**Kick-off: collaborative welding robot arm on a linear axis**

Small fabrication shops can't find enough welders for short runs of frames and brackets. They want a six-axis arm that travels along the back of their welding table, is taught by hand, and works beside people without a fence. We expect to sell 300 a year as a premium product.

**Targets**
- Payload 12.5 kg, torch and holder included, with its centre up to 100 mm beyond the tool face.
- Reach at least 1,150 mm from the shoulder axis to the tool face.
- Travel along the table at least 1.6 m, covered in under 10 s.
- Base and shoulder at least 100°/s, the other joints at least 160°/s.
- Before the hose is fitted, the elbow turns at least 150° each way and the other joints at least 300°.
- Return to a taught point within 0.1 mm.
- If power fails, every joint stops and holds its load. No single electronic fault may leave a joint uncontrolled.
- MIG/MAG welding at 250 A, 60 % duty, 1.0 mm wire. There is no cooling water at the table, and no welding current may reach the arm.
- Arm sealed to IP54.
- Total mass at most 85 kg.
- Track at most 2.6 m long. Track, carriage and the arm's power cable stay in a strip 400 mm deep. The arm's foot stands at most 150 mm above the table.

**It must fit**
- Tables with 16 mm holes on a 50 mm grid.
- Our pedestals, for customers who later remove the track: four M8 and two 8 mm pins on a 170 mm circle.
- Tools to ISO 9409-1-50-4-M6.
- The existing control box: 48 V, 615 W for the arm, and a 230 V servo output.
- The existing hose package: 27 mm outside, M18 x 1.5 union.

We are robot builders with our own machine shop. Our milling machines cannot take a piece two metres long.

The designer's answer:

**What the stretched arm asks of its joints**

I start with link lengths of 612.7 and 571.55 mm. With the last joint pointing along the arm, the tool face is 612.7 + 571.55 + 116.55 = 1,301 mm from the shoulder axis. The payload's centre may lie 100 mm further out. In the worst pose the offsets of the last two joints add up, and it lies √(120² + 217²) = 248 mm beyond the first wrist axis. There it loads the shoulder with 12.5 x 9.81 x 1.43 = 175 Nm and the elbow with 12.5 x 9.81 x 0.82 = 101 Nm. The arm's own weight adds about 120 and 41 Nm by estimate. I need roughly 295 Nm at the shoulder and 142 Nm at the elbow. The first wrist joint sees 30 Nm from the payload and about 34 in all.

One joint size throughout would be simplest to make. But a shoulder-size module weighs about 7.4 kg and a wrist-size one about 2. Three large ones at the wrist add 16 kg at 1.18 m, or some 185 Nm, and the shoulder would then need about 480 Nm. I take three sizes: large for base and shoulder, medium for the elbow, small for the wrists.

**A joint with a hole through it**

A planetary gear is cheaper, but 3 arcminutes of backlash is 1.1 mm at 1.3 m, more than the welding wire's thickness. I choose strain-wave gears of 101:1 with built-in crossed-roller bearings. A size 20 gear is as wide as the 90 mm wrist itself, so the wrists get size 17.

| | Base, shoulder | Elbow | Wrists |
|---|---|---|---|
| Motor, continuous | 4.1 Nm | 1.86 Nm | 0.55 Nm |
| Joint at 80 % efficiency | 330 Nm | 150 Nm | 44 Nm |
| Needed | about 295 | about 142 | about 34 |
| Speed | 120°/s | 180°/s | 180°/s |

At 120°/s the large motor turns at 2,020 rpm and gives back 39 V, which leaves room under 48 V.

The brake is a steel star on the motor shaft, held between friction washers by disc springs. A solenoid's pin drops between its teeth when power goes. A rigid star would stop the joint dead and overload the gear, so this one slips at 5.2, 2.4 or 0.8 Nm. At the shoulder that holds 5.2 x 101 = 525 Nm. Driven backward, it asks 525 / 0.8 = 657 Nm of a gear that stands 841 for a moment.

Each joint has one encoder on the motor and one on the output. A second processor compares them and can cut the gate drivers and drop the pin by itself. Bus and 48 V wires run from board to board through a tube in each motor shaft, and twist only between two rubber grips.

**Joining the modules**

A ring of M5 heads outside the wall would add at least 17 mm to the large module's diameter. Instead, one flange has twelve V teeth and the other twelve recesses, and two half clamps with 30° flanks draw them together. An offset pin lets each joint close one way only. A rubber band covers the clamp and seals the gap.

The links are 6063 tubes, 108 x 3 and 85 x 2.5 mm, bonded to toothed flanges. Stiffness matters more than strength: at about 220 Nm the upper tube bends by 220 x 0.4 / 94,000 = 0.9 mrad, or roughly 0.9 mm at the tool.

Housings, foot and elbow bend are sand-cast A356-T6. There are six shapes, each needed 300 or 600 times a year, which would not repay die-casting tools. Gear pockets, bearing seats and couplings are then machined. The caps are moulded ABS, 1,800 a year from three moulds.

**Two metres of track without a long mill**

A rack would put the motor on the carriage and leave open teeth under the spatter. A belt is faster, but 1.6 m in 10 s needs only 160 mm/s, and a belt stretches more when the path reverses. I take a 20 x 20 ball screw. With a core of about 18 mm over 2,060 mm it whirls near 800 rpm. At 645 rpm it moves 215 mm/s. The 400 W motor gives 2π x 1.27 x 0.9 / 0.02 = 360 N. The moving mass is about 55 kg, so 1 m/s² takes 55 N plus friction and the screw's own inertia.

Two size 15 rails stand 90 mm apart. If the shoulder brake slips with the arm across the track, 657 / 0.09 / 2 = 3.7 kN pulls at a block. Even one M4 rail screw taking all of it would see about 420 MPa, and class 8.8 yields at 640.

The base is a 6063 extrusion. Since it can't be milled, both rail seats and one shoulder are ground in one clamping, and a jig places the threads. A hollow cover keeps spatter off from above. The carriage comes out through a slot on each side and carries the foot 120 mm above the table.

**Torch and hose**

The large joint's cable tube has a 16 mm bore, so a 27 mm hose cannot go inside. It runs outside, through a split eye on each link tube.

The torch neck is copper tube. At its threaded end 85 mm² remain, so 250 A gives 2.9 A/mm². The neck and holder angles bring the contact tip within 10 mm of the last joint's axis, so turning that joint mostly swings the torch about the weld. A 26 mm phenolic disc insulates the holder from the arm. The heads of the screws that fix it lie 7 mm below the holder's flange and 3 mm clear of the holder's own screws. A bought force and torque sensor of 100 N and 10 Nm lets the operator lead the arm by hand.

**Assembly and service**

Each module is built and tested alone. The track is bolted to the table before its cover goes on. Then the foot is screwed down, the modules are clamped on in order, each clamp under its band, the harness is threaded and plugged, and caps close the modules. A module comes off by its clamps, once the harness is unplugged. The torch sleeve slides back along the hose to free the union.

**Check against the brief**

- Payload: brakes and the other motors meet it by estimate, and so do the gears as long as the arm isn't stretched out all the time. For the elbow's motor it isn't shown: it has only about 8 Nm left for acceleration and for the hose on the forearm, which is to be tested. If the weighed arm and the hose take more, it needs a stronger motor. The force sensor doesn't meet it: 12.5 kg is 123 N, and with its centre 113 mm beyond the sensor 13.8 Nm. With only torch and holder, and without the hose's pull and the operator's push, it stays in range: all 3 kg at the torch's clamp, 274 mm away, would give 29 N and 8.1 Nm; its overload strength is to be confirmed and tested. Before the arm is released for 12.5 kg, the sensor must give way to one whose range covers the full payload plus the hose's pull and the operator's push. Pull and push have to be measured before I can choose it, and the model still has the 100 N sensor. The stronger one may be thicker, which would lengthen the last link and eat into the elbow's 8 Nm. If holder and torch, about 3 kg, came on top of the 12.5 kg, the elbow would need about 24 Nm more, or 166 Nm against its rated 150.
- Reach: met, 1,301 mm.
- Travel: met, at least 1,710 mm between the end switches; 1.6 m takes 7.4 s plus starting and stopping.
- Joint speeds: met, 120 and 180°/s, but not with every joint at full torque, nor at base and shoulder with the arm stretched out while the carriage travels. The shoulder alone at 330 Nm and full speed makes 690 W, more than the supply gives for long.
- Joint travel: met by the joints themselves, 168° at the elbow and 360° elsewhere. On the track, the table stops the shoulder after about 225°, which misses the 300°. I have yet to ask whether they must hold there too; the foot would have to stand about 410 mm up, where the brief allows 150. There are no hard stops, and the hose will allow less; that is to be tested.
- Return within 0.1 mm: to be tested.
- Power failure: holding met by estimate, with 525 Nm against 295 at the shoulder, 242 against 142 at the elbow and 81 against 34 at the wrists. Stopping distance and the single-fault reaction are to be tested.
- Welding at 250 A, 60 %: gas-cooled, without water; to be tested for heat. Insulation from the arm: provided, to be tested.
- IP54: designed for, to be tested. It covers the arm only.
- Mass: met by estimate, 74.3 kg.
- Space: met, 2,292 mm long, or about 2,410 with the cable chain's loop at the end of travel; about 330 mm deep, foot at 120 mm. The welding hose and the holder's lead need room outside this strip.
- Pedestal, tool, control box and hose connections: met, with M8 holes and 8 mm pins on 170 mm, ISO 9409-1-50-4-M6, 48 and 230 V, and M18 x 1.5. Table: the track's M8 holes match the 50 mm grid, but the bolts need wide washers under the table's 16 mm holes; 30 of them, 30 mm across, must still be added to the parts list, with the bolts and nuts.
- Work without a fence: not shown. The arm's blows at working speed, the hot torch, the wire's end and the arc's light must be assessed, and speeds and screens chosen to suit, before release.
- Premium cost: not costed.

The track's side slots stay open. Blocks and nut rely on their own seals, and fingers can be pinched at the ends and, all along the track, under the foot's plate, which passes 12 mm above the cover. The cell's risk assessment must cover both. A finger needs a gap of 25 mm at the buffers, and end switches 20 mm before them could never leave it. A guide block's end reaches mine 55 mm before them. But the switches see only steel, and about 10 mm at each end of a block is plastic, so I count on 45 mm. From 215 mm/s the carriage stops at 2 m/s² within 0.215² / 4 = 12 mm, and if braking starts 30 ms late it covers 6 mm more, so 27 mm remain. This takes 110 N plus the screw's own inertia. For this stop alone the servo amplifier gives the motor its full torque, which pushes away from the buffer.

While the carriage travels, the servo amplifier holds the motor to 0.44 Nm. The screw then pushes with at most 2π x 0.44 / 0.02 = 138 N, instead of 360 N continuous and about 1,050 N at peak; ISO/TS 15066 allows 140 N on a trapped finger. Starting at 0.5 m/s² takes 28 N of that, plus friction and the screw's own inertia. The stretched arm swung at 120°/s would pull with 295 / 9.81 x 2.09² = 132 N, so the controller slows base and shoulder while the carriage travels. The limit doesn't soften the blow of the moving mass: at 215 mm/s the 55 kg carry 55 x 0.215² / 2 = 1.3 J, and a finger under the foot's plate that stops them within 5 mm bears about 250 N on average besides the push. That is about 390 N, even without the turning screw's share, where ISO/TS 15066 allows 280 N for a blow. So the plate's edges need a guard, which isn't in the model yet. Gap, push and blow must be measured before the track is released; if the gap is under 25 mm, the switches must move inward. The long cover also sags by 0.4 to 1.8 mm by estimate when the carriage is at one end, and more under a leaning hand. Whether it then still runs on to the carriage's glides is open; if a trial shows that it catches, it needs a deeper section.

design.py (build123d, millimetres) builds the pieces and their assembly, and ends with product, the parts list, where each made piece names the folder of its shop programs. Its other words: bodies: what moves as one, the first standing still; joins: how the copies of a body hold; joints: a tree, each at 0 in the pose drawn; holds_by: the pair that keeps a setting, or hand, or load; stops: copies that meet at the end of a range; couples: gears, screws, belts and cables; springs: their two ends; cables: drawn only; order: each copy with the way it comes from, and how far; show: about six seconds of the product at work; stands: false if it is held, hung or bolted down; mounted: what a wall, door or bench holds; yearly: how many are made in a year; spec: the ratings, loads, sizes and flows of such a product; drives: what moves each axis; tools: tool points with their payload; unit: two parts of one bought reducer or screw; tolerances: datums, sizes and fits that matter, by piece. Part 1 of 4:

FILE: design.py
"""Six-axis collaborative welding arm on a linear axis, with torch, holder and hose package."""

import math
from functools import cache
from types import SimpleNamespace

from build123d import *


# ---------------------------------------------------------------- arm
BASE_HEIGHT, UPPER_ARM, FOREARM = 180.7, 612.7, 571.55
SHOULDER_OFFSET, ELBOW_OFFSET, WRIST_1, WRIST_2, WRIST_3 = 176, 137, 135.15, 119.85, 116.55
POSE = (5.5, 153.3, -75.5, -44, -120, 164)
RATIO = 101  # 200 teeth on the fixed flexspline, 202 on the rigid ring
TEETH, FLANK, LAND_RELIEF, INDEX_ANGLE, CLAMP_SPLIT, ROOT_R, THROAT_LENGTH = 12, 30, 0.2, 15, 1.5, 1, 4  # couplings between modules
RIM_SLOPE, CAP_WALL, CAP_BEAD, CAP_SEAT, GASKET, GASKET_SET = 17, 2.2, 3, 3.4, 1.0, 0.8
BAND, BAND_SQUEEZE, SLIDE_RING, CAST_STOCK = 1.5, 0.55, 0.5, 1.5
BRIM_BOLTS, OUT_BOLTS, PILLAR_ANGLES, PIN_ANGLE, LEAD_ANGLE, RIBBON_ANGLE, STAGE_ANGLE = 12, 16, (60, 180, 300), 100, 202, 148, 260
OUT_ANGLES = tuple(INDEX_ANGLE + 360 * (k + 0.5) / OUT_BOLTS for k in range(OUT_BOLTS))  # the index pin stands midway between two screws
FRICTION_WASHER, THRUST_WASHER, DRIVE_SLOT, STAR, STAR_TEETH, BRAKE_STROKE = 0.76, 0.91, 5, 1.9, 6, 3
PIN_D, COLLAR_R, COLLAR_Z, SOLENOID_R, SOLENOID_THREAD, SOLENOID_TOP, PLUNGER_TOP = 5, 5.3, 8.2, 7, 12, 30, 24  # heights above the end shield
BRIDGE_ROOF, BRIDGE_TOP, BRIDGE_SEAT, BRIDGE_SCREWS, COIL_PLUG = 11.2, 16, 12.5, ((4, -9.5), (4, 9.5)), (-6.5, -11.5)
BOARD, CODE_RING, READ_GAP, HUB_HEIGHT, RING_HUB = 1.6, 1.2, 1.4, 5, 4
POLE_PAIRS, NONIUS_OFFSET = 32, 3.6  # a code ring's master track, and how far inside it the iC-MU reads the nonius track
PILLAR_STUD, STUD_NOTCH, STUD_NOTCH_DEPTH = 4, 6, 2
SET_FLAT, STEADY_WALL, STEADY_LENGTH, STEADY_DEPTH, LEAD_IN = 0.3, 0.75, 5, 9, 0.5
SHELF, HEAT_PAD, HEAT_PAD_FREE, HEAT_SCREW, HEAT_THREAD = 5, 2.2, 2.5, 25, 3.6  # under the motor's transistors
CUP_LENGTH, CUP_FLOOR, CUP_COLLAR = 4, 2, 0.8  # rubber grips for the harness
PIN_SLOT, PIN_PLAY = 2, 0.03  # the second dowel of a pair stands in a slot, so much longer and wider than itself
PITCH = {2.5: 0.45, 3: 0.5, 4: 0.7, 5: 0.8, 6: 1.0, 8: 1.25}
CLEAR = {2.5: 2.9, 3: 3.4, 4: 4.5, 5: 5.5, 6: 6.6, 8: 9}
HEAD = {2.5: 4.5, 3: 5.5, 4: 7, 5: 8.5, 6: 10, 8: 13}
KEY = {2.5: 2, 3: 2.5, 4: 3, 5: 4, 6: 5, 8: 6}
BRIGHT_SCREWS = ((5, 25), (5, 30))  # plated, for the holder, the torch's clamp and the hose's supports

# A joint module lies along z, output toward -z, side port toward +x; radii unless a name says otherwise.
MODULE_SIZES = dict(
    name=("Small", "Medium", "Large"),
    r=(45, 58, 75.5), wall=(4, 4, 4.5), front=(62, 71, 88), port=(57.85, 68, 88),
    top=(59, 73, 94), rim=(36, 46, 59.5), cap_round=(8, 9, 10), gap=(10, 11, 12),
    cap_angles=((60, 180, 300), (45, 135, 225, 315), (45, 135, 225, 315)),
    # coupling
    bore=(31.3, 40, 53.5), neck=(34, 44.5, 59), lip=(36.2, 47, 62), lip_tip=(2.1, 2.3, 2.5), vee=(1.2, 1.3, 1.5), throat=(30.5, 37, 49), taper=(4, 10, 14),
    clamp_x=(39.2, 51.2, 67.3), clamp_seat=(6.5, 8, 10), clamp_bolt=(12, 16, 20), clamp_pocket_d=(5.8, 7.4, 9),
    index_d=(1.5, 2, 3), index_length=(6, 8, 8), index_proud=(2.5, 3, 3.5),
    # strain-wave gear with its crossed-roller bearing: the catalogue sizes of the high-torque hat type (SHG-2SH)
    gear_size=(17, 25, 32), pitch=(21.5, 31.5, 40), ring=(30, 42.5, 55), gear=(40, 55, 71), ring_width=(7.5, 12, 15),
    roller_width=(16, 18.7, 23.4), brim=(3, 3.3, 3.6), m=(3, 4, 5), brim_bolt=(25, 30, 35), out_bolt=(20, 30, 30), out_circle=(27, 38.5, 50),
    brim_circle=(37, 51, 66), flange=(5, 6, 7), scallop_d=(0, 7.938, 11.113), web=(7, 8.5, 10), cam_m=(2.5, 3, 4), cam_circle=(12.9, 15.2, 19),
    # shaft, bearings and cable tube
    bearing=("6803", "6804", "6805"), shaft=(8.5, 10, 12.5), seat=(13, 16, 18.5), bearing_width=(5, 7, 7),
    race=(9.95, 11.9, 14.4), land=(10, 12, 14), seal=(13, 16, 17.5), tube=(6, 7, 9), tube_seal=(8, 10, 12),
    # motor. Rated: its continuous torque through the gear at 80 %. Peak: what the board's current gives, under the gear's repeated peak.
    # At full speed the windings give back 37, 39 and 39 V of the 48; their continuous currents are 4.7, 15 and 22 A.
    # The elbow's holds its rated torque for long with the arm stretched out, at 16 kPa in its air gap.
    stator=(26, 40, 50), rotor=(15, 27, 29), stack=(14, 25, 32), winding=(3.5, 4, 6), stack_gap=(2.5, 2, 4.5),
    motor_torque=(0.55, 1.86, 4.1), rated=(44, 150, 330), peak=(56, 190, 390), gear_peak=(70, 204, 433), speed=(180, 180, 120),
    gear_shock=(143, 369, 841), amps=(6, 19, 26), torque_constant=(0.116, 0.124, 0.186),
    stator_grams=(135, 460, 1050), rotor_grams=(55, 350, 520),
    shield_m=(3, 3, 4), shield_circle=(30, 43.5, 55), shield_r=(33.5, 47, 59.5), shield=(4, 6, 6),
    # brake. The nut is set until the star slips at 0.8, 2.4 or 5.2 Nm, with about 160, 330 or 610 N on the disc springs. That holds 81, 242 or 525 Nm at the joint.
    # The springs work on the flat top of their curve: 0.2 of wear takes 7 % of the force at elbow, shoulder and base.
    star_tip=(19.5, 28, 38), star_root=(15, 23, 27), disc=("27.7 x 17.3 x 0.4, two nested", "36.6 x 20.4 x 0.5, three nested", "46.5 x 30.5 x 0.6, four nested"),
    disc_in=(8.65, 10.2, 15.25), disc_out=(13.85, 18.3, 23.25), disc_thick=(0.8, 1.5, 2.4), disc_free=(1.4, 2.3, 3.3), disc_set=(1, 1.7, 2.6),
    nut=(3.2, 4, 3.5), nut_flats=(22, 27, 36), nut_spigot=(0, 0, 2.2),
    # encoders: the reader, the width of the poles that it is made for, the motor ring's bore, both rings' rim, and the lip of the motor ring's hub
    reader=("iC-MU", "iC-MU150", "iC-MU150"), pole=(1.28, 1.5, 1.5), code_bore=(8, 10.5, 10.5), code_rim=(14.5, 16.5, 16.5), ring_hub_lip=(1.9, 1, 1.9),
    # boards and wires. The 48 V wires have 0.75, 1.5 and 2.5 mm2; those in the elbow's tube feed the wrists only.
    board=(32, 42, 58), low_pillar=(20, 22, 22), high_pillar=(12, 11, 12), pillar_circle=(28, 38, 50), lead_circle=(22.7, 32, 42), lead_d=(3, 4, 5), lead_hole=(4.5, 13.5, 6.5),
    wire_d=(1.6, 2.2, 2.8), tube_wire=(1.6, 1.6, 2.8), board_bore=(4, 4, 6), tube_plug_at=((-5.5, -2.5), (-7, -2.5), (-10, 0)),
    tube_plug=("Micro-Fit", "Micro-Fit", "Mega-Fit"), port_plug=("Micro-Fit", "XT30", "Mega-Fit"), motor_plug=("Micro-Fit", "MR30", "Mega-Fit"),
    # The power stage: its middle outward along STAGE_ANGLE and across it, and the motor plug's pins from there. Under it the heat bridge: width, and outward
    # the shelf's edge, the post's two faces and the pad's end. The wrists' stages lose 1 W and need none.
    stage=((18.5, 4), (25, 7), (33, 11)), motor_pins=(13.5, 16, 25), heat_width=(0, 24, 28), heat_edges=(None, (17, 31, 42.5, 34.5), (21, 40, 53.5, 44)),
)
# Keyed plugs: the socket's mouth and the plug's back from the front row of pins, and (across, height) of the red wire, of the bus pair in its socket beside it, and of the black wire.
PLUGS = {"Micro-Fit": (9, 16.5, (-1.5, 2.2), (9, 2), (1.5, 2.2)), "Mega-Fit": (15, 26, (0, 3.6), (8.5, 2), (0, 9.3)), "XT30": (13, 24, (2.5, 2.6), (11, 2), (-2.5, 2.6)), "MR30": (13, 23, (0, 2.6))}
PEG_D, PEG_AHEAD = 3, {"Micro-Fit": 4.32, "Mega-Fit": 7.3}  # Molex 43650 and 76825


def module(column):
    """One column of the table, with the heights of the stack worked out from front to rear."""
    s = type("Size", (), {key: values[column] for key, values in MODULE_SIZES.items()})
    s.mouth, s.clamp = s.r - 0.6, s.r - 0.3 - BAND
    s.z_rim = -s.front + s.gap / 2 + SLIDE_RING + 0.1
    s.z_floor = -s.front + s.m + 2
    s.z_ring = s.z_floor + s.flange
    s.z_rollers = s.z_ring + s.ring_width
    s.z_web = s.z_rollers + s.roller_width + s.brim
    s.z_back = s.z_web + s.web
    s.z_bearing = s.z_web + 5.5
    s.z_stack = s.z_bearing + s.bearing_width + s.stack_gap
    s.z_rear = s.z_stack + s.stack + s.winding + 1
    s.z_cup = s.z_rear + 1.5
    s.z_shield = s.z_cup + s.shield
    s.z_washer = s.z_shield + 4.5
    s.z_star = s.z_washer + FRICTION_WASHER
    s.z_thrust = s.z_star + STAR + FRICTION_WASHER
    s.z_disc = s.z_thrust + THRUST_WASHER
    s.z_nut = s.z_disc + s.disc_set
    s.z_encoder = s.z_shield + s.low_pillar
    s.z_code = s.z_encoder - READ_GAP - CODE_RING
    s.z_relief, s.z_thread, s.z_end = s.z_nut - s.nut_spigot - 3.5, s.z_code - RING_HUB - 0.3, s.z_code + CODE_RING - s.ring_hub_lip
    s.z_hub = s.z_encoder + BOARD + READ_GAP + CODE_RING
    s.z_tube_end = s.z_hub + HUB_HEIGHT
    s.z_drive = s.z_encoder + BOARD + s.high_pillar
    s.cap_circle, s.pin_circle, s.index_circle = s.r - 6.5, s.star_tip + 3, (s.bore + s.neck) / 2 + 0.1
    s.board_flat, s.brake_seat, s.nose, s.ring_seat = s.board - 5, s.shaft + 2, s.tube_seal + 1.5, s.shaft - 0.6
    s.read_circle = POLE_PAIRS * s.pole / math.pi - NONIUS_OFFSET / 2
    s.heat_height = s.z_drive - HEAT_PAD - s.z_shield
    return s


SMALL, MEDIUM, LARGE = SIZES = [module(k) for k in range(3)]
LONG_PORT = WRIST_1 - SMALL.front
FOOT_R, FOOT_RIM, FOOT_HEIGHT, FOOT_INSIDE = 95, 10, BASE_HEIGHT - LARGE.front, 71
FOOT_CIRCLE, FOOT_SEAT, FOOT_POCKET, FOOT_PIN_DEPTH, SOCKET_Z, SOCKET_Y = 85, 16, 7.5, 9, 23, 83  # 4 x M8 and 2 pins on PCD 170
ELBOW_LEG = ELBOW_OFFSET - MEDIUM.front
UPPER_TUBE, UPPER_WALL, FORE_TUBE, FORE_WALL, LAP, LAP_CUT = 54, 3, 42.5, 2.5, 25, 0.4
KEY_D, KEY_LENGTH, KEYWAY, KEY_ALONG, KEY_ANGLES = 3, 6, 1.2, LAP - 6, {"shoulder": 0, "elbow": 0, "forearm": 0, "wrist": 180}
TUBE_FLANGES = {  # size, tube, wall, end of the collar, end of the taper
    "shoulder": (LARGE, UPPER_TUBE, UPPER_WALL, 13, 32), "elbow": (MEDIUM, UPPER_TUBE, UPPER_WALL, 18, 25),
    "forearm": (MEDIUM, FORE_TUBE, FORE_WALL, 12, 34), "wrist": (SMALL, FORE_TUBE, FORE_WALL, 10, 15)}
UPPER_LENGTH = UPPER_ARM - LARGE.port - MEDIUM.port - TUBE_FLANGES["shoulder"][4] - TUBE_FLANGES["elbow"][4]
FORE_LENGTH = FOREARM - ELBOW_LEG - SMALL.port - TUBE_FLANGES["forearm"][4] - TUBE_FLANGES["wrist"][4]
TOOL_LENGTH, TOOL_FLOOR, SENSOR_Z, SENSOR_R, SENSOR_HEIGHT = WRIST_3 - SMALL.front, 24, 29, 36, 13
SENSOR_CIRCLE, PLATE_CIRCLE, TOOL_PILLARS, TOOL_PILLAR, TOOL_BOARD_R, TOOL_SOCKET_Z = 26, 22, 24, 8, 28, 20
SENSOR_PIN_CIRCLE, SENSOR_PIN_ANGLES, SENSOR_PIN_DEPTH = 16, (100, 270), 4
ISO_CIRCLE, ISO_SPIGOT, ISO_RECESS, SPIGOT_HEIGHT = 25, 31.5, 15.75, 6.5  # ISO 9409-1-50-4-M6
TOOL_PLATE = TOOL_LENGTH - SENSOR_Z - SENSOR_HEIGHT

# ---------------------------------------------------------------- holder and torch (z along the tool, from its face)
HOLDER_R, INSULATOR, HOLDER_FLANGE, HOLDER_CIRCLE, GRIP_WIDTH = 40, 26, 14, 32, 42
GRIP_TOP = INSULATOR + HOLDER_FLANGE
TORCH_X, TORCH_Z, TORCH_TILT, BLOCK, BLOCK_HEIGHT, TORCH_R = 106, 240, 15, 50, 40, 21
ARM_TOP, ARM_BACK, GRIP_FOOT, CHEEK, TAIL, CLAMP_SCREWS = 8, -95, -58, 11, -57, (-34, -48)
CLAMP_PINS, CLAMP_PIN_DEPTH = ((-30, 2.5), (-52, -13)), 7
GRIP_KNEE, GRIP_FRONT, GRIP_BACK, GRIP_SCREWS, ARM_SCREWS = 100, 28, -35, (-20, 12), (-86, -72)
GRIP_PINS, GRIP_PIN_DEPTH, ARM_PINS, ARM_PIN_DEPTH = ((4, 13), (-4, -13)), 9, ((-67, -13), (-87, 13)), 7
GRIP_WALL, GRIP_FLOOR, LID, PALE_LEAD, PALE_LEAD_Z, TEACH_LEAD_D = 6.5, 5.5, 1.9, 6, 84, 4  # walls and lid
POD_LENGTH, POD_HEIGHT, POD_WIDTH, POD_ALONG, BUTTON_PITCH = 76, 20, 30, 50, 34
NECK_R, NECK_WALL, NECK_START, NECK_APEX, NECK_BEND, NECK_RADIUS, NECK_END = 15.875 / 2, 2.8, 51, 203, 45, 50, 36
SHEATH, NECK_TAP, HOLDER_THREAD, BUSH_R, BUSH_LIP, SEAT_R = 1.6, 14.5, 12, 9, 4, 11
NOZZLE_START, NOZZLE_END, NOZZLE_R, TIP_HOLDER, TIP = 27, 73, 12.5, 19, 18
BODY_R, FLUTES, FLUTE_D, FLUTE_DEPTH, FLUTE_END, SEAM, NOZZLE_RING = 23, 12, 7.938, 0.8, 25, 1.1, 4
SLEEVE_TOP, SLEEVE_STEP, BODY_END, RING_END, RING_R, HOSE_D = -102, -78, 58, 68, 18.5, 27
CORE_R, CORE_BORE, CORE_TOP, CORE_COLLAR, COLLAR_START, COLLAR_END, CAP_R = 9, 10, -62, 15, 48, 63, 17.3
BODY_TOP, BODY_THREAD, UNION_END, UNION_NUT, CORE_PIN, BODY_PIN_ANGLE, BODY_PIN_Z, BODY_PIN_TIP = -36, 17, -92, 14, 12.3, 45, 17, 23.5
STRAP, STRAP_WIDTH, STRAP_GAP, STRAP_BEND, EAR, EAR_HOLE = 2.5, 22, 12, 2.5, 23, 15
POST_START, POST_END, POST_THICK, EYE_STEM, EYE_R, EYE_WIDTH = 0.1, 38, STRAP_GAP, 38, 20, 26
EYE_SCREW, EYE_EAR, EYE_BASE, EYE_CAP = 21, 27, 16, 9
UPPER_SUPPORT, FORE_SUPPORT = 335, 308

# ---------------------------------------------------------------- track (x = 0 under the arm)
TRACK_START, TRACK_END, TRACK_HALF, TRACK_HEIGHT = -1076, 984, 75, 70
TRACK_FLOOR, TRACK_WALL, SLOT_LOW, SLOT_HIGH, DRIVE_PLATE, IDLE_PLATE = 6, 10, 44, 60, 26, 16
TRACK_LENGTH = TRACK_END - TRACK_START
RAIL_Y, RAIL_Z, RAIL_PITCH, RAIL_HOLES, BLOCK_X, BLOCK_TOP, BLOCK_HOLES = 45, 14, 60, 34, 60, 42, 26  # size 15 rails
RAIL_HALF, BLOCK_HALF, BLOCK_LENGTH, SHOULDER, SEAT_RELIEF, SEAT_STOCK = 7.5, 17, 60, 2.5, 0.8, 0.3  # the rail and the blocks at +y lie against shoulders
SHOULDER_STOCK, SHOULDER_BACK = 0.45, 57  # the extrusion is pressed straight to 0.3, and the stock takes up the rest
SCREW_Z, SCREW_LEAD, NUT_R, NUT_CIRCLE, NUT_LENGTH, NUT_FLOAT = 32, 20, 18, 23.5, 50, 0.25  # ball screw 20 x 20
CROWN, CROWN_HALF, COVER_WALL, COVER_BOSS = 8, 25, 2.2, 4  # the cover's top rises to its two grooves
CARRIAGE, TABLE_LOW, TABLE_TOP, WING_IN, WING_OUT, WING_LOW, WING_TOP = 190, 46, 58, 76.5, 92.5, 38, 90
PLATE_X, PLATE_Y, PLATE, PLATE_SCREW_X, EDGE_BREAK = 250, 220, 30, 84, 0.5
FOOT_Z = WING_TOP + PLATE
BELL, BELL_LENGTH, MOTOR, MOTOR_LENGTH, MOTOR_CIRCLE, MOTOR_PILOT = 62, 62, 60, 128, 35, 25  # 60 mm servomotor flange
MOTOR_SEAMS = ((-70, -66), (-104, -102))  # behind the windings, and at the encoder's cover
BUFFER, BUFFER_Z = 25, 51
SWITCH_XS, SWITCH_Z, SWITCH_FACE, SWITCH_LENGTH = (85, TRACK_LENGTH - 85), 26, 63.5, 30  # in the rear wall; a guide block's end reaches each 55 before the buffers, and its steel trips it about 10 later; at the buffers the steel has passed it, so the stop must latch
BELL_SPIGOT, SHIM, GLIDE, COUPLING_Z, COUPLING_SCREWS, COUPLING_OFFSET = 1.8, 0.2, 2.9, -12, (-5.5, -28.5), 10.5
TRACK_PORTS = [(side * y, z) for side in (-1, 1) for y, z in ((RAIL_Y, 7), (70, 38))]
COVER_PORTS, TRACK_PINS = [(side * y, z) for side in (-1, 1) for y, z in ((CROWN_HALF, 69.5), (68, 65.5))], [(-69, 6), (69, 6)]
TRACK_PIN_DEPTH, RAIL_POSITION = 7, 0.35  # a dowel's hole, and the zone in which a rail's thread lies
RAIL_XS = [(TRACK_LENGTH - RAIL_PITCH * (RAIL_HOLES - 1)) / 2 + k * RAIL_PITCH for k in range(RAIL_HOLES)]
PLATE_SCREWS = [(i * PLATE_SCREW_X, j * (WING_IN + WING_OUT) / 2) for i in (-1, 1) for j in (-1, 1)]
GUIDE_BLOCKS = [(i * BLOCK_X, j * RAIL_Y) for i in (-1, 1) for j in (-1, 1)]
BLOCK_SCREWS = [(x + i * BLOCK_HOLES / 2, y + j * BLOCK_HOLES / 2) for x, y in GUIDE_BLOCKS for i in (-1, 1) for j in (-1, 1)]
CHAIN_Y, CHAIN_WIDTH, CHAIN_HEIGHT, CHAIN_RADIUS, CHAIN_PITCH = 168, 52, 26, 55, 40
CHAIN_START, CHAIN_BEND, CHAIN_FIXED = 30, 615, -50
BRACKET, BRACKET_BEND, BRACKET_Z, BRACKET_LENGTH, BRACKET_SCREW_Z = 3.04, 3.2, 66, 60, 105
BRACKET_SCREWS, CHAIN_SCREWS = (12, 48), (-12, 12)
ANTICLOCKWISE = (0, 90, 180, 270)
DIAGONAL = (45, 135, 225, 315)


# ================================================================ sketching helpers
def tan(degrees):
    return math.tan(math.radians(degrees))


def polar(r, degrees):
    return r * math.cos(math.radians(degrees)), r * math.sin(math.radians(degrees))


def circle_of(r, angles):
    """Points on a bolt circle, at the given angles or so many at even steps."""
    return [polar(r, a) for a in (angles if isinstance(angles, tuple) else [360 * k / angles for k in range(angles)])]


def outline(points, plane=Plane.XY):
    """A face through corners (u, v) or (u, v, radius)."""
    corners, edges, ends = [Vector(*p[:2]) for p in points], [], []
    for k, point in enumerate(points):
        here = corners[k]
        back, ahead = (corners[k - 1] - here).normalized(), (corners[(k + 1) % len(points)] - here).normalized()
        if len(point) == 2:
            ends.append((here, None, here))
            continue
        half = math.radians(back.get_angle(ahead)) / 2
        leg, middle = point[2] / math.tan(half), (back + ahead).normalized() * (point[2] / math.sin(half) - point[2])
        ends.append((here + back * leg, here + middle, here + ahead * leg))
    for k, (start, middle, end) in enumerate(ends):
        if (start - ends[k - 1][2]).length > 1e-6:
            edges.append(Edge.make_line(ends[k - 1][2], start))
        if middle is not None:
            edges.append(Edge.make_three_point_arc(start, middle, end))
    face = Face(Wire(edges))
    return plane * (face if face.normal_at().Z > 0 else -face)


def half_section(points):
    """Corners (radius, z), to be revolved about z."""
    return outline(points, Plane.XZ)


def spun(points):
    return Solid.revolve(half_section(points), 360, Axis.Z)


def rod(r, z0, z1):
    return Solid.make_cylinder(r, z1 - z0, Plane((0, 0, z0)))


def slab(x0, x1, y0, y1, z0, z1):
    return Solid.make_box(x1 - x0, y1 - y0, z1 - z0, Plane((x0, y0, z0)))


def ring_corners(inner, outer, z0, z1, edge=0.0):
    if not edge:
        return [(inner, z0), (outer, z0), (outer, z1), (inner, z1)]
    return [(inner, z0 + edge), (inner + edge, z0), (outer - edge, z0), (outer, z0 + edge), (outer, z1 - edge), (outer - edge, z1), (inner + edge, z1), (inner, z1 - edge)]


def drilled(d, depth, counterbore=None, sunk=0, point=140):
    """A hole from z = 0 downward that ends in the drill's point; the counterbore is a diameter."""
    mouth = [(0, 0), (counterbore / 2, 0), (counterbore / 2, -sunk), (d / 2, -sunk)] if counterbore else [(0, 0), (d / 2, 0)]
    return spun([*mouth, (d / 2, -depth), (0, -depth - d / 2 * tan(90 - point / 2))])


def tapped(m, depth):
    """A blind thread from z = 0 downward, with the tapping hole below it."""
    core, below = round(m - PITCH[m] + 0.001, 1 if m > 3 else 2) / 2, depth + 1.6 * PITCH[m]
    return spun([(0, 0), (m / 2, 0), (m / 2, -depth), (core, -depth), (core, -below), (0, -below - core * tan(20))])


def lead_in(r):
    """The chamfer at the mouth of a bore that runs from z = 0 downward."""
    return spun([(0, 0), (r + LEAD_IN, 0), (r, -LEAD_IN), (0, -LEAD_IN)])


def at_each(tool, points, z=0, frame=Location(), up=False):
    """Copies of a hole at points of a plane; up: it is cut toward +z."""
    return [frame * Pos(x, y, z) * (Rot(180, 0, 0) if up else Location()) * tool for x, y in points]


def pin_seats(d, depth, pins, z=0, frame=Location(), up=False):
    """For a pair of dowels: a reamed hole for the first, and for the second a slot that points at it, so that their distance may scatter."""
    first, second = (Vector(*pin) for pin in pins)
    with BuildSketch() as plan:
        SlotCenterToCenter(PIN_SLOT, d + PIN_PLAY)
    slot = Plane(second + (0, 0, z), x_dir=second - first) * Solid.extrude(plan.face(), (0, 0, depth if up else -depth))
    return [*at_each(drilled(d, depth), pins[:1], z, frame, up), frame * slot]


FLIP = Rot(180, 0, 0)
ALONG_X = Location(Plane.YZ)  # z along +x, points given as (y, z)
SIDE = Location(Plane.XZ)  # z along -y, points given as (x, z)


# ================================================================ coupling between modules (mating face at z = 0, body above)
def lip_corners(s):
    """From the mating face's rim round the clamping lip and its rounded groove on to the shoulder."""
    root = s.lip_tip + (s.lip - s.neck) * tan(FLANK)
    return [(s.lip, 0), (s.lip, s.lip_tip), (s.neck, root, ROOT_R), (s.neck, s.gap / 2, ROOT_R)]


def toothed_corners(s):
    """The same from the bore, on the toothed side: the lands between the teeth stand back, so that only the flanks bear."""
    return [(s.bore, LAND_RELIEF), (s.lip, LAND_RELIEF), *lip_corners(s)[1:]]


def cast_lip(s):
    """Solid; it stands on the end of a shell."""
    return spun([(0, 0), *lip_corners(s), (s.neck + 2 * ROOT_R, s.gap / 2), (0, s.gap / 2)])


def throat_corners(s, inner):
    """Cored behind a cast coupling, out to the radius inside the wall. At the rated outstretched load the neck bears 20 MPa, and the groove's root 52."""
    start = s.gap / 2 + THROAT_LENGTH
    return [(s.throat, start, 3), (inner, start + s.taper, s.wall + 2)]


def throat_room(s, length, inner):
    return spun([(0, -6), (s.throat, -6), *throat_corners(s, inner), (inner, length), (0, length)])


def tooth_base(s):
    """Half a tooth's width at the lands."""
    return (s.vee + LAND_RELIEF) / tan(FLANK)


def tooth_height(s):
    return s.vee - 0.4


def recesses(s):
    half = (s.vee + 0.5) / tan(FLANK)
    vee = outline([(-half, -0.5), (half, -0.5), (0, s.vee)], Plane.YZ.offset(s.throat - 2))
    return [*[Rot(0, 0, 360 * k / TEETH) * Solid.extrude(vee, (s.lip - s.throat + 3, 0, 0)) for k in range(TEETH)],
            *at_each(drilled(s.index_d + 0.3, s.index_proud + 0.4), [polar(s.index_circle, -INDEX_ANGLE)], up=True)]


def index_hole(s):
    """For the pin on the toothed side. It stands further out than the clamp's mouth can draw, so a coupling closes one way only."""
    return at_each(drilled(s.index_d, s.index_length - s.index_proud), [polar(s.index_circle, INDEX_ANGLE)], up=True)


def teeth(s):
    """All alike, and cut at one depth. Their tips stay clear of the recesses' bottoms."""
    height, base, zone = tooth_height(s), tooth_base(s), spun(ring_corners(s.bore, s.lip, -2, LAND_RELIEF))
    tip = (s.vee - height) / tan(FLANK)
    section = outline([(-base, LAND_RELIEF), (-tip, -height), (tip, -height), (base, LAND_RELIEF)], Plane.YZ.offset(s.bore - 2))
    return [((Rot(0, 0, 360 * k / TEETH) * Solid.extrude(section, (s.lip - s.bore + 3, 0, 0))) & zone).solid() for k in range(TEETH)]


def port_frame(x):
    return Pos(x, 0, 0) * Rot(0, -90, 0)


def make_half_clamp(s):
    half, inner, floor = s.gap / 2 - 0.5, s.neck + ROOT_R / 2, s.lip + 0.3
    wide, narrow = (s.lip_tip + (s.lip - r) * tan(FLANK) for r in (inner, floor))
    with BuildPart() as clamp:
        revolve(half_section([(inner, -half), (s.clamp - 0.3, -half), (s.clamp, 0.3 - half), (s.clamp, half - 0.3), (s.clamp - 0.3, half), (inner, half),
                              (inner, wide), (floor, narrow), (floor, -narrow), (inner, -wide)]), Axis.Z)
        split(bisect_by=Plane.XZ.offset(-CLAMP_SPLIT / 2), keep=Keep.BOTTOM)
        add(Pos(s.clamp_x, s.r, 0) * Rot(-90, 0, 0) * drilled(CLEAR[s.m], s.r, s.clamp_pocket_d, s.r - s.clamp_seat), mode=Mode.SUBTRACT)
        add(slab(s.clamp_x, s.r, s.clamp_seat, s.r, -half, half), mode=Mode.SUBTRACT)
        add(Pos(-s.clamp_x, CLAMP_SPLIT / 2, 0) * Rot(90, 0, 0) * tapped(s.m, s.clamp_bolt - s.clamp_seat + 1.5), mode=Mode.SUBTRACT)
    return clamp.part


def make_band(s):
    """Flat rubber ring, stretched over the clamp; it is a tenth wider than the gap that it seals."""
    half = s.gap / 2 + BAND_SQUEEZE
    with BuildPart() as band:
        revolve(half_section(ring_corners(s.clamp - 0.1, s.clamp + BAND, -half, half)), Axis.Z)
    return band.part


def make_slide_ring(s):
    with BuildPart() as ring:
        with BuildSketch():
            Circle(s.mouth)
            Circle(s.gear - 0.55, mode=Mode.SUBTRACT)
        extrude(amount=SLIDE_RING)
    return ring.part


# ================================================================ joint module
def tee(r, shoulder, bottom, top):
    """A barrel with a side branch that flows out of it in a saddle."""
    mouth, sunk, rise, rails, count = r - 0.6, r - 0.2, r + 4.5, [], 36
    for k in range(count):
        c, d = polar(1, 90 + 360 * k / count)
        x, y = polar(1, 88 * c)
        rails.append((Vector(shoulder, mouth * c, mouth * d), Vector((sunk - mouth * c * y) / x, mouth * c, mouth * d), Vector(sunk * x, sunk * y, rise * d)))
    loop = lambda points: Wire([Edge.make_spline(points, periodic=True, parameters=list(range(count + 1)))])
    rings = [loop([a * (1 - f) ** 2 + b * 2 * f * (1 - f) + c * f * f for a, b, c in rails]) for f in (0, 0.25, 0.5, 0.75, 1)]
    heart = loop([Vector(-5, a.Y / 2, a.Z / 2) for a, _, _ in rails])
    skin = [*Shell.make_loft(rings).faces(), *Shell.make_loft([rings[-1], heart], ruled=True).faces(), Face(rings[0]), Face(heart)]
    return Solid(Shell(skin)).fix().fuse(Rot(0, 0, 180) * rod(r, bottom, top))


def rim_plane(s, lift=0.0):
    """The slanted face that the cap sits on, high at the port."""
    return Plane(Pos(0, 0, s.rim) * Rot(0, -RIM_SLOPE, 0)).offset(lift)


def rim_height(s, x):
    return s.rim + x * tan(RIM_SLOPE)


def lug(r, inner, outer, z0, z1, draft=0.0):
    """A round-nosed rib along z that runs outward along +x; draft widens it upward."""
    top = r + (z1 - z0) * tan(draft)
    nose = Solid.make_cone(r, top, z1 - z0, Plane((inner, 0, z0))) if draft else Pos(inner, 0, 0) * rod(r, z0, z1)
    flanks = outline([(-r, z0), (r, z0), (top, z1), (-top, z1)], Plane.YZ.offset(inner))
    return nose.fuse(Solid.extrude(flanks, (outer - inner, 0, 0))).clean()


def housing_room(s, port, stock=0.0):
    """The cored room: round the motor cup, behind it and out through the port. Stock lies on the cup's top.."""
    shell, cup, low, hub = s.gear + 4, s.stator + 4, s.stator - CAST_STOCK, s.seat + 3.5
    hub_top, top = s.z_bearing + s.bearing_width, s.z_cup + stock
    works = spun([(0, -s.front - 9), (shell, -s.front - 9), (shell, s.z_back), (cup, s.z_back, 3), (cup, top), (low, top), (low, s.z_back, 2),
                  (hub, s.z_back, 1.5), (hub, hub_top), (0, hub_top)])
    with BuildPart() as room:
        add(Rot(0, 0, 180) * rod(s.r - s.wall, -s.front, s.top + 12))
        add(port_frame(port) * throat_room(s, port, s.mouth - s.wall))
        split(bisect_by=Plane.XY.offset(-0.85 * s.throat), keep=Keep.TOP)
        add(port_frame(port) * rod(s.throat, -6, port - s.stator))
        add(works, mode=Mode.SUBTRACT)
        if s.shield <= PILLAR_STUD:
            # Notches in the cup's rim clear the pillars' studs, which reach through the wrists' thin end shield
            add([Rot(0, 0, a) * slab(low - 1, cup + 1, -STUD_NOTCH / 2, STUD_NOTCH / 2, s.z_cup - STUD_NOTCH_DEPTH, top + 1) for a in PILLAR_ANGLES])
        add(at_each(rod(s.shield_m + 0.75, s.z_back - 1, top), circle_of(s.shield_circle, DIAGONAL)), mode=Mode.SUBTRACT)
        for angle in s.cap_angles:
            seat = rim_height(s, polar(s.cap_circle, angle)[0])
            add(Rot(0, 0, angle) * lug(3.7, s.cap_circle, s.r + 3, seat - 12, s.top + 13), mode=Mode.SUBTRACT)
    return room.part


def make_housing(s, port):
    hub_top, shoulder, seat = s.z_bearing + s.bearing_width, s.seat - 1.7, s.seat - 0.006
    with BuildPart() as housing:
        add(tee(s.r, port - s.gap / 2, s.z_rim, s.top))
        split(bisect_by=rim_plane(s), keep=Keep.BOTTOM)
        add(port_frame(port) * cast_lip(s))
        add(housing_room(s, port), mode=Mode.SUBTRACT)
        # gear pocket, seal seat, bearing seat and stator seat
        revolve(half_section([(0, s.z_rim), (s.gear + 0.5, s.z_rim), (s.gear, s.z_rim + 0.5), (s.gear, s.z_web), (s.seal + 0.4, s.z_web), (s.seal, s.z_web + 0.4),
                              (s.seal, s.z_web + 4), (shoulder, s.z_web + 4), (shoulder, s.z_bearing), (seat, s.z_bearing), (seat, hub_top - 0.4),
                              (seat + 0.4, hub_top), (0, hub_top)]), Axis.Z, mode=Mode.SUBTRACT)
        revolve(half_section([(0, s.z_stack), (s.stator, s.z_stack), (s.stator, s.z_cup - 0.4), (s.stator + 0.4, s.z_cup), (0, s.z_cup)]), Axis.Z, mode=Mode.SUBTRACT)
        add([port_frame(port) * vee for vee in recesses(s)], mode=Mode.SUBTRACT)
        add(at_each(rod(s.m / 2, s.z_web, s.z_back + 1), circle_of(s.brim_circle, BRIM_BOLTS)), mode=Mode.SUBTRACT)
        add(at_each(tapped(s.shield_m, 12 - s.shield + 1.5), circle_of(s.shield_circle, DIAGONAL), s.z_cup), mode=Mode.SUBTRACT)
        for x, y in circle_of(s.cap_circle, s.cap_angles):
            add([Pos(x, y, rim_height(s, x) - 0.8) * tool for tool in (rod(2.5, 0, 3), tapped(3, 6.5))], mode=Mode.SUBTRACT)
    return housing.part


def cap_seat(s, x):
    return rim_height(s, x) + GASKET_SET + CAP_SEAT


def cap_body(s, wall=0.0):
    """The cap's dome, before it is cut to the slant; with a wall, the room under it."""
    low, r = rim_height(s, -s.r) - 3, s.r - 0.9 - wall
    return spun([(0, low), (r, low), (r - (s.top - wall - low) * tan(3), s.top - wall, s.cap_round - wall), (0, s.top - wall)])


def cap_room(s):
    bosses = [Rot(0, 0, a) * lug(5.2, s.cap_circle, s.r + 3, rim_height(s, -s.r) - 4, s.top + 1, 1) for a in s.cap_angles]
    return cap_body(s, CAP_WALL).cut(*bosses)


def make_cap(s):
    low = rim_height(s, -s.r) - 3
    with BuildPart() as cap:
        revolve(half_section([(0, low), (s.r + 1.1, low), (s.r + 1.1 - (s.top - low) * tan(1), s.top), (0, s.top)]), Axis.Z)
        split(bisect_by=rim_plane(s, GASKET_SET + CAP_BEAD), keep=Keep.BOTTOM)
        fillet(cap.faces().filter_by(rim_plane(s)).sort_by(Axis.Z)[-1].edges(), 1)
        add(cap_body(s))
        split(bisect_by=rim_plane(s, GASKET_SET), keep=Keep.TOP)
        add(cap_room(s), mode=Mode.SUBTRACT)
        for angle in s.cap_angles:
            x, y = polar(s.cap_circle, angle)
            add(Rot(0, 0, angle) * lug(3.3, s.cap_circle, s.r + 3, cap_seat(s, x), s.top + 1, 1.2), mode=Mode.SUBTRACT)
            add(Pos(x, y, cap_seat(s, x)) * spun([(0, 0), (1.7, 0), (1.8, -6), (0, -6)]), mode=Mode.SUBTRACT)
    return cap.part


def make_gasket(s):
    stretch = 1 / math.cos(math.radians(RIM_SLOPE))
    holes = [(x * stretch, y) for x, y in circle_of(s.cap_circle, s.cap_angles)]
    with BuildPart() as gasket:
        with BuildSketch():
            Ellipse(s.r * stretch, s.r)
            Ellipse((s.r - s.wall) * stretch, s.r - s.wall, mode=Mode.SUBTRACT)
            for x, y in holes:
                with Locations(Pos(x, y) * Rot(0, 0, math.degrees(math.atan2(y, x)))):
                    Circle(4)
                    Rectangle(4, 8, align=(Align.MIN, Align.CENTER))
                    Circle(2, mode=Mode.SUBTRACT)
        extrude(amount=GASKET)
    return gasket.part


def scallops(s):
    """Middles of the cuts that let the screws' heads pass the bore."""
    return circle_of(s.out_circle + HEAD[s.m] / 2 + 0.3 - s.scallop_d / 2, OUT_ANGLES) if s.scallop_d else []


def make_output_flange(s):
    """Sealant under the rigid ring and on the screws keeps the grease in.."""
    floor, seat, rim, hole = s.z_floor + s.front, s.z_ring + s.front, s.gear - 0.6, s.tube + 0.025
    with BuildPart() as flange:
        revolve(half_section([*toothed_corners(s), (rim, s.gap / 2), (rim, seat + 1.2), (rim - 0.3, seat + 1.5), (s.ring + 0.3, seat + 1.5), (s.ring, seat + 1.2), (s.ring, seat),
                              (hole + 0.3, seat), (hole, seat - 0.3), (hole, floor + 1), (s.tube - 1, floor + 1), (s.tube - 1, floor), (s.bore, floor)]), Axis.Z)
        add(teeth(s))
        add([*index_hole(s), *[Pos(x, y) * rod(s.scallop_d / 2, -s.vee, floor) for x, y in scallops(s)]], mode=Mode.SUBTRACT)
        add(at_each(rod(CLEAR[s.m] / 2, floor, seat), circle_of(s.out_circle, OUT_ANGLES)), mode=Mode.SUBTRACT)
    return flange.part


def make_cable_tube(s):
    """Carries the wires through the motor shaft, and the output's angle to the rear. Hardened and ground for the seal and the steady bush."""
    z0, z1 = s.z_floor + 1, s.z_tube_end
    with BuildPart() as tube:
        revolve(half_section([(s.tube - 1, z0), (s.tube - 0.3, z0), (s.tube, z0 + 0.6), (s.tube, z1 - 0.3), (s.tube - 0.3, z1), (s.tube - 1, z1)]), Axis.Z)
        add(slab(s.tube - SET_FLAT, s.tube + 1, -s.tube, s.tube, s.z_hub + 0.5, z1), mode=Mode.SUBTRACT)
    return tube.part


def make_motor_shaft(s):
    """The seal's land is hardened, and it and the seats are ground."""
    nose, face, back, end = s.z_rollers - 4, s.z_rollers, s.z_rollers + s.cam_m + 2, s.z_end
    rim, bore, steady = s.cam_circle + s.cam_m + 0.5, s.tube + 0.5, s.tube + STEADY_WALL
    with BuildPart() as shaft:
        revolve(half_section([(s.tube_seal + 0.3, nose), (s.nose - 0.3, nose), (s.nose, nose + 0.3), (s.nose, face), (rim - 0.3, face), (rim, face + 0.3), (rim, back - 0.3), (rim - 0.3, back),
                              (s.land, back, 0.6), (s.land, s.z_bearing - 0.5), (s.land - 0.3, s.z_bearing), (s.shaft, s.z_bearing),
                              (s.shaft, s.z_relief), (s.shaft - 0.7, s.z_relief), (s.shaft - 0.7, s.z_relief + 2), (s.shaft, s.z_relief + 2), (s.shaft, s.z_thread - 0.6),
                              (s.ring_seat, s.z_thread), (s.ring_seat, end - 0.3), (s.ring_seat - 0.3, end), (steady + 0.3, end), (steady, end - 0.3), (steady, end - STEADY_DEPTH),
                              (bore, end - STEADY_DEPTH), (bore, nose + 3), (s.tube_seal, nose + 3), (s.tube_seal, nose + 0.3)]), Axis.Z)
        add(slab(s.ring_seat - SET_FLAT, s.shaft, -s.shaft, s.shaft, s.z_thread + 0.5, end), mode=Mode.SUBTRACT)
        add(at_each(rod(s.cam_m / 2, face, back), circle_of(s.cam_circle, DIAGONAL)), mode=Mode.SUBTRACT)
    return shaft.part


def brake_frame(s):
    """On the brake pin's axis, x outward."""
    return Rot(0, 0, PIN_ANGLE) * Pos(s.pin_circle, 0, 0)


def stage_frame(s):
    """Under the middle of the power stage, x outward; the motor's plug lies toward -y."""
    return Rot(0, 0, STAGE_ANGLE) * Pos(*s.stage, 0)


def heat_frame(s):
    """x outward from the module's axis, y from the heat bridge's middle."""
    return Rot(0, 0, STAGE_ANGLE) * Pos(0, s.stage[1], 0)


def heat_screws(s):
    return [(s.heat_edges[2] - 4.5, side * (s.heat_width / 2 - 5)) for side in (-1, 1)] if s.heat_width else []


def make_heat_bridge(s):
    """Stands on the end shield (z = 0) outside the star, passes the encoder board, and reaches in under the transistors. With its pad it has about 3 K/W to the casting.."""
    (edge, inner, outer, _), top = s.heat_edges, s.heat_height
    with BuildPart() as bridge:
        extrude(outline([(inner, 0), (outer, 0), (outer, top), (edge, top), (edge, top - SHELF), (inner, top - SHELF, 4)], Plane.XZ), s.heat_width / 2, both=True)
        add(at_each(drilled(CLEAR[3], top, 6, top + HEAT_THREAD - HEAT_SCREW), heat_screws(s), top), mode=Mode.SUBTRACT)
    return bridge.part


def make_heat_pad(s):
    """As fitted against the board; the transistors sink into it."""
    with BuildPart() as pad:
        add(slab(s.heat_edges[0], s.heat_edges[3], -s.heat_width / 2, s.heat_width / 2, 0, HEAT_PAD))
    return pad.part


def make_end_shield(s):
    """The bearing's outer ring is bonded in while the wave spring preloads it.."""
    pilot, floor, hub, seat = s.stator - 0.015, s.z_rear + s.bearing_width + 1, s.seat + 3, s.seat + 0.025
    with BuildPart() as shield:
        revolve(half_section([(seat + 0.4, s.z_rear), (pilot - 0.4, s.z_rear), (pilot, s.z_rear + 0.4), (pilot, s.z_cup), (s.shield_r, s.z_cup), (s.shield_r, s.z_shield - 0.4),
                              (s.shield_r - 0.4, s.z_shield), (hub, s.z_shield), (hub, s.z_shield + 2), (s.race + 1, s.z_shield + 2), (s.race + 1, floor), (seat, floor), (seat, s.z_rear + 0.4)]), Axis.Z)
        through = lambda d: rod(d / 2, s.z_rear, s.z_shield)
        add(at_each(through(CLEAR[s.shield_m]), circle_of(s.shield_circle, DIAGONAL)), mode=Mode.SUBTRACT)
        add(at_each(through(3), circle_of(s.pillar_circle, PILLAR_ANGLES)), mode=Mode.SUBTRACT)
        add([brake_frame(s) * through(PIN_D), *at_each(through(3), BRIDGE_SCREWS, 0, brake_frame(s))], mode=Mode.SUBTRACT)
        add([*at_each(through(s.lead_hole), [polar(s.lead_circle, LEAD_ANGLE)]), *at_each(tapped(3, HEAT_THREAD + 0.8), heat_screws(s), s.z_shield, heat_frame(s))], mode=Mode.SUBTRACT)
    return shield.part

def make_brake_hub(s):
    """Bonded on the shaft."""
    z0, z1, bore = s.z_rear + s.bearing_width, s.z_disc - 0.15, s.shaft + 0.02
    with BuildPart() as hub:
        revolve(half_section([(bore + 0.3, z0), (s.race, z0), (s.race, s.z_washer - 1.5), (s.star_root - 0.5, s.z_washer - 1.5), (s.star_root - 0.5, s.z_washer), (s.brake_seat, s.z_washer),
                              (s.brake_seat, z1 - 0.2), (s.brake_seat - 0.2, z1), (bore, z1), (bore, z0 + 0.3)]), Axis.Z)
        add(slab(-s.star_root, s.star_root, -DRIVE_SLOT / 2, DRIVE_SLOT / 2, s.z_thrust - 0.4, z1), mode=Mode.SUBTRACT)
    return hub.part


def make_thrust_washer(s):
    """Its two tabs keep it, and with it the disc spring and the nut, turning with the shaft when the star slips.."""
    with BuildPart() as washer:
        with BuildSketch():
            Circle(s.star_root - 0.5)
            Circle(s.brake_seat + 0.15, mode=Mode.SUBTRACT)
            with PolarLocations(s.shaft + 0.3, 2):
                Rectangle(3, DRIVE_SLOT - 0.3, align=(Align.MIN, Align.CENTER))
        extrude(amount=THRUST_WASHER)
    return washer.part


def make_brake_bridge():
    """Screwed to the end shield (z = 0) outside the star's teeth."""
    inner, outer, half, leg = -SOLENOID_R - 0.5, 8, 13.5, COLLAR_R + 0.9
    with BuildPart() as bridge:
        extrude(outline([(inner, -half, 3), (outer, -half, 3), (outer, half, 3), (inner, half, 3)]), BRIDGE_TOP)
        add([slab(inner, -1.5, -half, half, 0, BRIDGE_ROOF), slab(inner, outer, -leg, leg, 0, BRIDGE_ROOF)], mode=Mode.SUBTRACT)
        add(rod(SOLENOID_THREAD / 2, BRIDGE_ROOF, BRIDGE_TOP), mode=Mode.SUBTRACT)
        add(at_each(drilled(CLEAR[3], BRIDGE_TOP, 6, BRIDGE_TOP - BRIDGE_SEAT), BRIDGE_SCREWS, BRIDGE_TOP), mode=Mode.SUBTRACT)
    return bridge.part


def make_friction_washer(s):
    with BuildPart() as washer:
        with BuildSketch():
            Circle(s.star_root - 0.5)
            Circle(s.brake_seat + 0.15, mode=Mode.SUBTRACT)
        extrude(amount=FRICTION_WASHER)
    return washer.part


def make_brake_star(s):
    """The pin stands midway between two teeth.."""
    with BuildPart() as star:
        with BuildSketch() as plan:
            Circle(s.star_root)
            with PolarLocations(s.star_tip / 2, STAR_TEETH, PIN_ANGLE + 180 / STAR_TEETH):
                Rectangle(s.star_tip - 0.4, s.m + 2)
            fillet(plan.vertices(), 1)
            Circle(s.brake_seat + 0.15, mode=Mode.SUBTRACT)
        extrude(amount=STAR)
    return star.part


def make_encoder_nut(s):
    """Sets the brake's slip torque, by a spanner from the side."""
    corner, guide, low = s.nut_flats / math.sqrt(3) - 0.2, s.disc_in - 0.15, -s.nut_spigot
    spigot = [(guide - 0.3, low), (guide, low + 0.3), (guide, 0)] if low else []
    with BuildPart() as nut:
        revolve(half_section([(s.shaft, low), *spigot, (corner, 0), (corner, s.nut - 0.6), (corner - 0.6, s.nut), (s.shaft, s.nut)]), Axis.Z)
        with BuildSketch():
            RegularPolygon(s.nut_flats / 2, 6, major_radius=False)
        extrude(amount=s.nut, both=True, mode=Mode.INTERSECT)
    return nut.part


def make_motor_ring_hub(s):
    """Its spigot centres the motor's code ring. It slides on the shaft's ground seat, up to its lip, and a set screw holds it on the flat, so it goes back as it came off.."""
    bore, lip, spigot, top = s.ring_seat + 0.01, s.tube + STEADY_WALL, s.code_bore - 0.02, RING_HUB + CODE_RING
    with BuildPart() as hub:
        revolve(half_section([*ring_corners(bore, s.shaft + 4.5, 0, RING_HUB, 0.3)[:6], (spigot, RING_HUB), (spigot, top - 0.3), (spigot - 0.3, top), (lip, top), (lip, top - s.ring_hub_lip),
                              (bore, top - s.ring_hub_lip)]), Axis.Z)
        add(at_each(rod(2.5 / 2, 0, s.shaft + 5), [(0, RING_HUB / 2)], 0, ALONG_X), mode=Mode.SUBTRACT)
    return hub.part


def make_encoder_hub(s):
    """Its spigot centres the code ring. A set screw holds it on the tube's flat, so it goes back as it came off.."""
    bore, spigot, top = s.tube + 0.01, s.tube + 1.48, HUB_HEIGHT + CODE_RING
    with BuildPart() as hub:
        revolve(half_section([*ring_corners(bore, s.shaft + 5.5, 0, HUB_HEIGHT, 0.3)[:6], (spigot, HUB_HEIGHT), (spigot, top - 0.3), (spigot - 0.3, top), (bore + 0.3, top), (bore, top - 0.3)]), Axis.Z)
        add(at_each(rod(2.5 / 2, 0, s.shaft + 6), [(0, HUB_HEIGHT / 2)], 0, ALONG_X), mode=Mode.SUBTRACT)
    return hub.part


def board_holes(s, kind):
    """(x, y, diameter) of the holes in a module's encoder or drive board."""
    holes = [(x, y, 3.2) for x, y in circle_of(s.pillar_circle, PILLAR_ANGLES)]
    if kind == "drive":
        return [(0, 0, 2 * s.board_bore), *holes]
    return [(0, 0, 2 * s.tube + 2), *holes, (*polar(s.pin_circle, PIN_ANGLE), 2 * SOLENOID_R + 0.6)]


def harness_plugs(s):
    """Kind, and x and y of its back, of the 48 V plug for the cable tube and of that for the port. Both point to +x, with the bus socket beside them."""
    return (s.tube_plug, *s.tube_plug_at), (s.port_plug, s.board_flat, 0)


def plug_pegs(plug):
    """Hole of the peg that holds a Molex socket for 48 V."""
    kind, x, y = plug
    return [(x - PLUGS[kind][1] + PEG_AHEAD[kind], y, PEG_D)] if kind in PEG_AHEAD else []


def drive_pegs(s):
    across = {"Micro-Fit": (0,), "Mega-Fit": (-5.7, 5.7)}.get(s.motor_plug, ())
    motor = [(*tuple((stage_frame(s) * Pos(x, -s.motor_pins - PEG_AHEAD[s.motor_plug])).position)[:2], PEG_D) for x in across]
    return [*motor, *[hole for plug in harness_plugs(s) for hole in plug_pegs(plug)]]


def board_outline(s, kind):
    """The flat lets the wires down to the port, and a notch in the encoder board the heat bridge through."""
    with BuildSketch() as plan:
        Circle(s.board)
        split(bisect_by=Plane.YZ.offset(s.board_flat), keep=Keep.BOTTOM)
        if kind == "encoder" and s.heat_width:
            with Locations(heat_frame(s) * Pos(s.heat_edges[1] - 1, 0)):
                RectangleRounded(s.board, s.heat_width + 2, 1, align=(Align.MIN, Align.CENTER), mode=Mode.SUBTRACT)
    return plan.sketch.face()


def make_board(s, kind):
    with BuildPart() as board:
        with BuildSketch():
            add(board_outline(s, kind))
            for x, y, d in board_holes(s, kind) + drive_pegs(s) * (kind == "drive"):
                with Locations((x, y)):
                    Circle(d / 2, mode=Mode.SUBTRACT)
        extrude(amount=BOARD)
    return board.part


# ---------------------------------------------------------------- bought parts of a module
def make_turned(corners):
    with BuildPart() as part:
        revolve(half_section(corners), Axis.Z)
    return part.part


def make_ring(inner, outer, height, edge=0.0):
    return make_turned(ring_corners(inner, outer, 0, height, edge))


def make_bolted(corners, d, points):
    """A turned ring with a circle of through holes."""
    with BuildPart() as part:
        revolve(half_section(corners), Axis.Z)
        add(at_each(rod(d / 2, min(p[1] for p in corners), max(p[1] for p in corners)), points), mode=Mode.SUBTRACT)
    return part.part


def make_rigid_ring(s):
    return make_bolted(ring_corners(s.pitch + 0.1, s.ring - 0.01, s.z_ring, s.z_rollers, 0.3), CLEAR[s.m], circle_of(s.out_circle, OUT_ANGLES))


def make_inner_race(s):
    return make_bolted(ring_corners(s.pitch + 0.7, s.ring + 0.4, s.z_rollers, s.z_web - s.brim - 0.5, 0.2), s.m, circle_of(s.out_circle, OUT_ANGLES))


def make_outer_race(s):
    return make_bolted(ring_corners(s.ring + 0.45, s.gear - 0.02, s.z_rollers + 0.5, s.z_web - s.brim, 0.3), CLEAR[s.m], circle_of(s.brim_circle, BRIM_BOLTS))


def make_flexspline(s):
    bore, brim, groove = s.pitch - 0.9, s.z_web - s.brim, s.ring + 1.5
    return make_bolted([(bore, s.z_ring + 1), (s.pitch + 0.05, s.z_ring + 1), (s.pitch + 0.05, s.z_rollers), (bore + 0.5, s.z_rollers + 1), (bore + 0.5, brim + 0.7), (s.ring + 0.5, brim + 0.7),
                        (s.ring + 0.5, brim), (s.gear - 0.02, brim), (s.gear - 0.02, s.z_web), (groove + 0.7, s.z_web), (groove + 0.7, s.z_web - 0.8), (groove - 0.7, s.z_web - 0.8),
                        (groove - 0.7, s.z_web), (s.ring, s.z_web), (s.ring, brim + 1.3), (bore, brim + 1.3)], CLEAR[s.m], circle_of(s.brim_circle, BRIM_BOLTS))


def make_wave_generator(s):
    recess = s.cam_circle + s.cam_m + 1.5
    return make_bolted([(s.nose + 0.01, s.z_rollers - 4), (recess, s.z_rollers - 4), (recess, s.z_ring + 1.5), (s.pitch - 0.95, s.z_ring + 1.5), (s.pitch - 0.95, s.z_rollers),
                        (s.nose + 0.01, s.z_rollers)], CLEAR[s.cam_m], circle_of(s.cam_circle, DIAGONAL))


def make_stator(s):
    z0, z1, bore, coil_in, coil_out = s.z_stack, s.z_stack + s.stack, s.rotor + 0.5, s.rotor + 2.5, s.stator - 2.3
    return make_turned([(bore, z0), (coil_in, z0), (coil_in, z0 - s.winding, 1.5), (coil_out, z0 - s.winding, 1.5), (coil_out, z0), (s.stator - 0.03, z0),
                        (s.stator - 0.03, z1), (coil_out, z1), (coil_out, z1 + s.winding, 1.5), (coil_in, z1 + s.winding, 1.5), (coil_in, z1), (bore, z1)])


def make_rotor(s):
    z0, bore = s.z_bearing + s.bearing_width, s.shaft + 0.02
    return make_turned([(bore, z0), (s.race, z0), (s.race, s.z_stack), (s.rotor, s.z_stack), (s.rotor, s.z_stack + s.stack), (s.race, s.z_stack + s.stack), (s.race, s.z_rear), (bore, s.z_rear)])


def make_lip_seal(inner, outer, height):
    return make_turned([(inner, 0.6), (inner + 0.6, 0), (outer, 0), (outer, height), (outer - 0.7, height), (outer - 0.7, 1), (inner + 0.7, 1), (inner + 0.5, height - 0.6), (inner, height - 0.6)])


def make_o_ring(bore_d, cord):
    with BuildPart() as ring:
        Torus((bore_d + cord) / 2, cord / 2)
    return ring.part


def make_grommet(s):
    bore = s.tube - 1
    return make_turned([(bore - 0.8, -4), (bore + 0.1, -4), (bore + 0.1, 0), (bore + 2, 0), (bore + 2, 1.2), (bore - 0.8, 1.2, 0.8)])


def make_wire_grip(bore, wire):
    """A cup in a hole of that radius, its collar on z = 0; the slot in its floor squeezes the harness's three wires, side by side, and is drawn as fitted."""
    with BuildPart() as grip:
        revolve(half_section([(0, -CUP_LENGTH), (bore + 0.1, -CUP_LENGTH), (bore + 0.1, 0), (bore + 1, 0), (bore + 1, CUP_COLLAR), (bore - 0.8, CUP_COLLAR, 0.6),
                              (bore - 0.8, CUP_FLOOR - CUP_LENGTH), (0, CUP_FLOOR - CUP_LENGTH)]), Axis.Z)
        with BuildSketch():
            SlotCenterToCenter(2 * (wire + 0.2), wire, rotation=90)
        extrude(amount=-CUP_LENGTH, mode=Mode.SUBTRACT)
    return grip.part


def make_lead_bush(lead, hole, length):
    """Grips a lead in a hole; its collar stands on z = 0."""
    bore, seat = lead / 2 + 0.05, hole / 2 + 0.05
    return make_turned([(bore, -length), (seat, -length), (seat, 0), (seat + 1, 0), (seat + 1, 1), (bore, 1)])


def make_disc_spring(s):
    """As set, with a narrow land on each edge."""
    rise = s.disc_set - s.disc_thick
    return make_turned([(s.disc_in, rise), (s.disc_out - 1, 0), (s.disc_out, 0), (s.disc_out, s.disc_thick), (s.disc_in + 1, s.disc_set), (s.disc_in, s.disc_set)])


def make_pillar(length, stud):
    with BuildPart() as pillar:
        with BuildSketch():
            RegularPolygon(2.5, 6, major_radius=False)
        extrude(amount=length)
        add(rod(1.5, -stud, 0))
        add(rod(1.5, length - 6, length), mode=Mode.SUBTRACT)
    return pillar.part


def make_solenoid():
    """Its threaded nose guides the pin, and its top has spanner flats; z = 0 is the end shield's face."""
    nose, r, floor = BRIDGE_ROOF + 0.3, SOLENOID_THREAD / 2, PLUNGER_TOP - 3 - BRAKE_STROKE
    with BuildPart() as solenoid:
        revolve(half_section([(PIN_D / 2, nose), (r, nose), (r, BRIDGE_TOP), (SOLENOID_R, BRIDGE_TOP), (SOLENOID_R, SOLENOID_TOP), (0, SOLENOID_TOP), (0, SOLENOID_TOP - 1),
                              (2.3, SOLENOID_TOP - 1), (2.3, PLUNGER_TOP), (3.55, PLUNGER_TOP), (3.55, floor), (PIN_D / 2, floor)]), Axis.Z)
        add([Rot(0, 0, a) * slab(r, 2 * r, -r, r, SOLENOID_TOP - 4, SOLENOID_TOP) for a in (0, 180)], mode=Mode.SUBTRACT)
    return solenoid.part


def make_brake_pin():
    """Drawn pulled back; its collar drops between the star's teeth, and its tip is guided in the end shield."""
    r, collar, head = PIN_D / 2 - 0.05, COLLAR_Z + 2.5, PLUNGER_TOP - 3
    return make_turned([(0, -2), (r - 0.4, -2), (r, -1.6), (r, COLLAR_Z, 0.5), (COLLAR_R, COLLAR_Z), (COLLAR_R, collar), (r, collar, 0.5), (r, head), (3.5, head), (3.5, PLUNGER_TOP), (0, PLUNGER_TOP)])


def make_pin(d, length):
    return make_turned([(0, 0), (0.4 * d, 0), (d / 2, 0.1 * d), (d / 2, length - 0.1 * d), (0.4 * d, length), (0, length)])
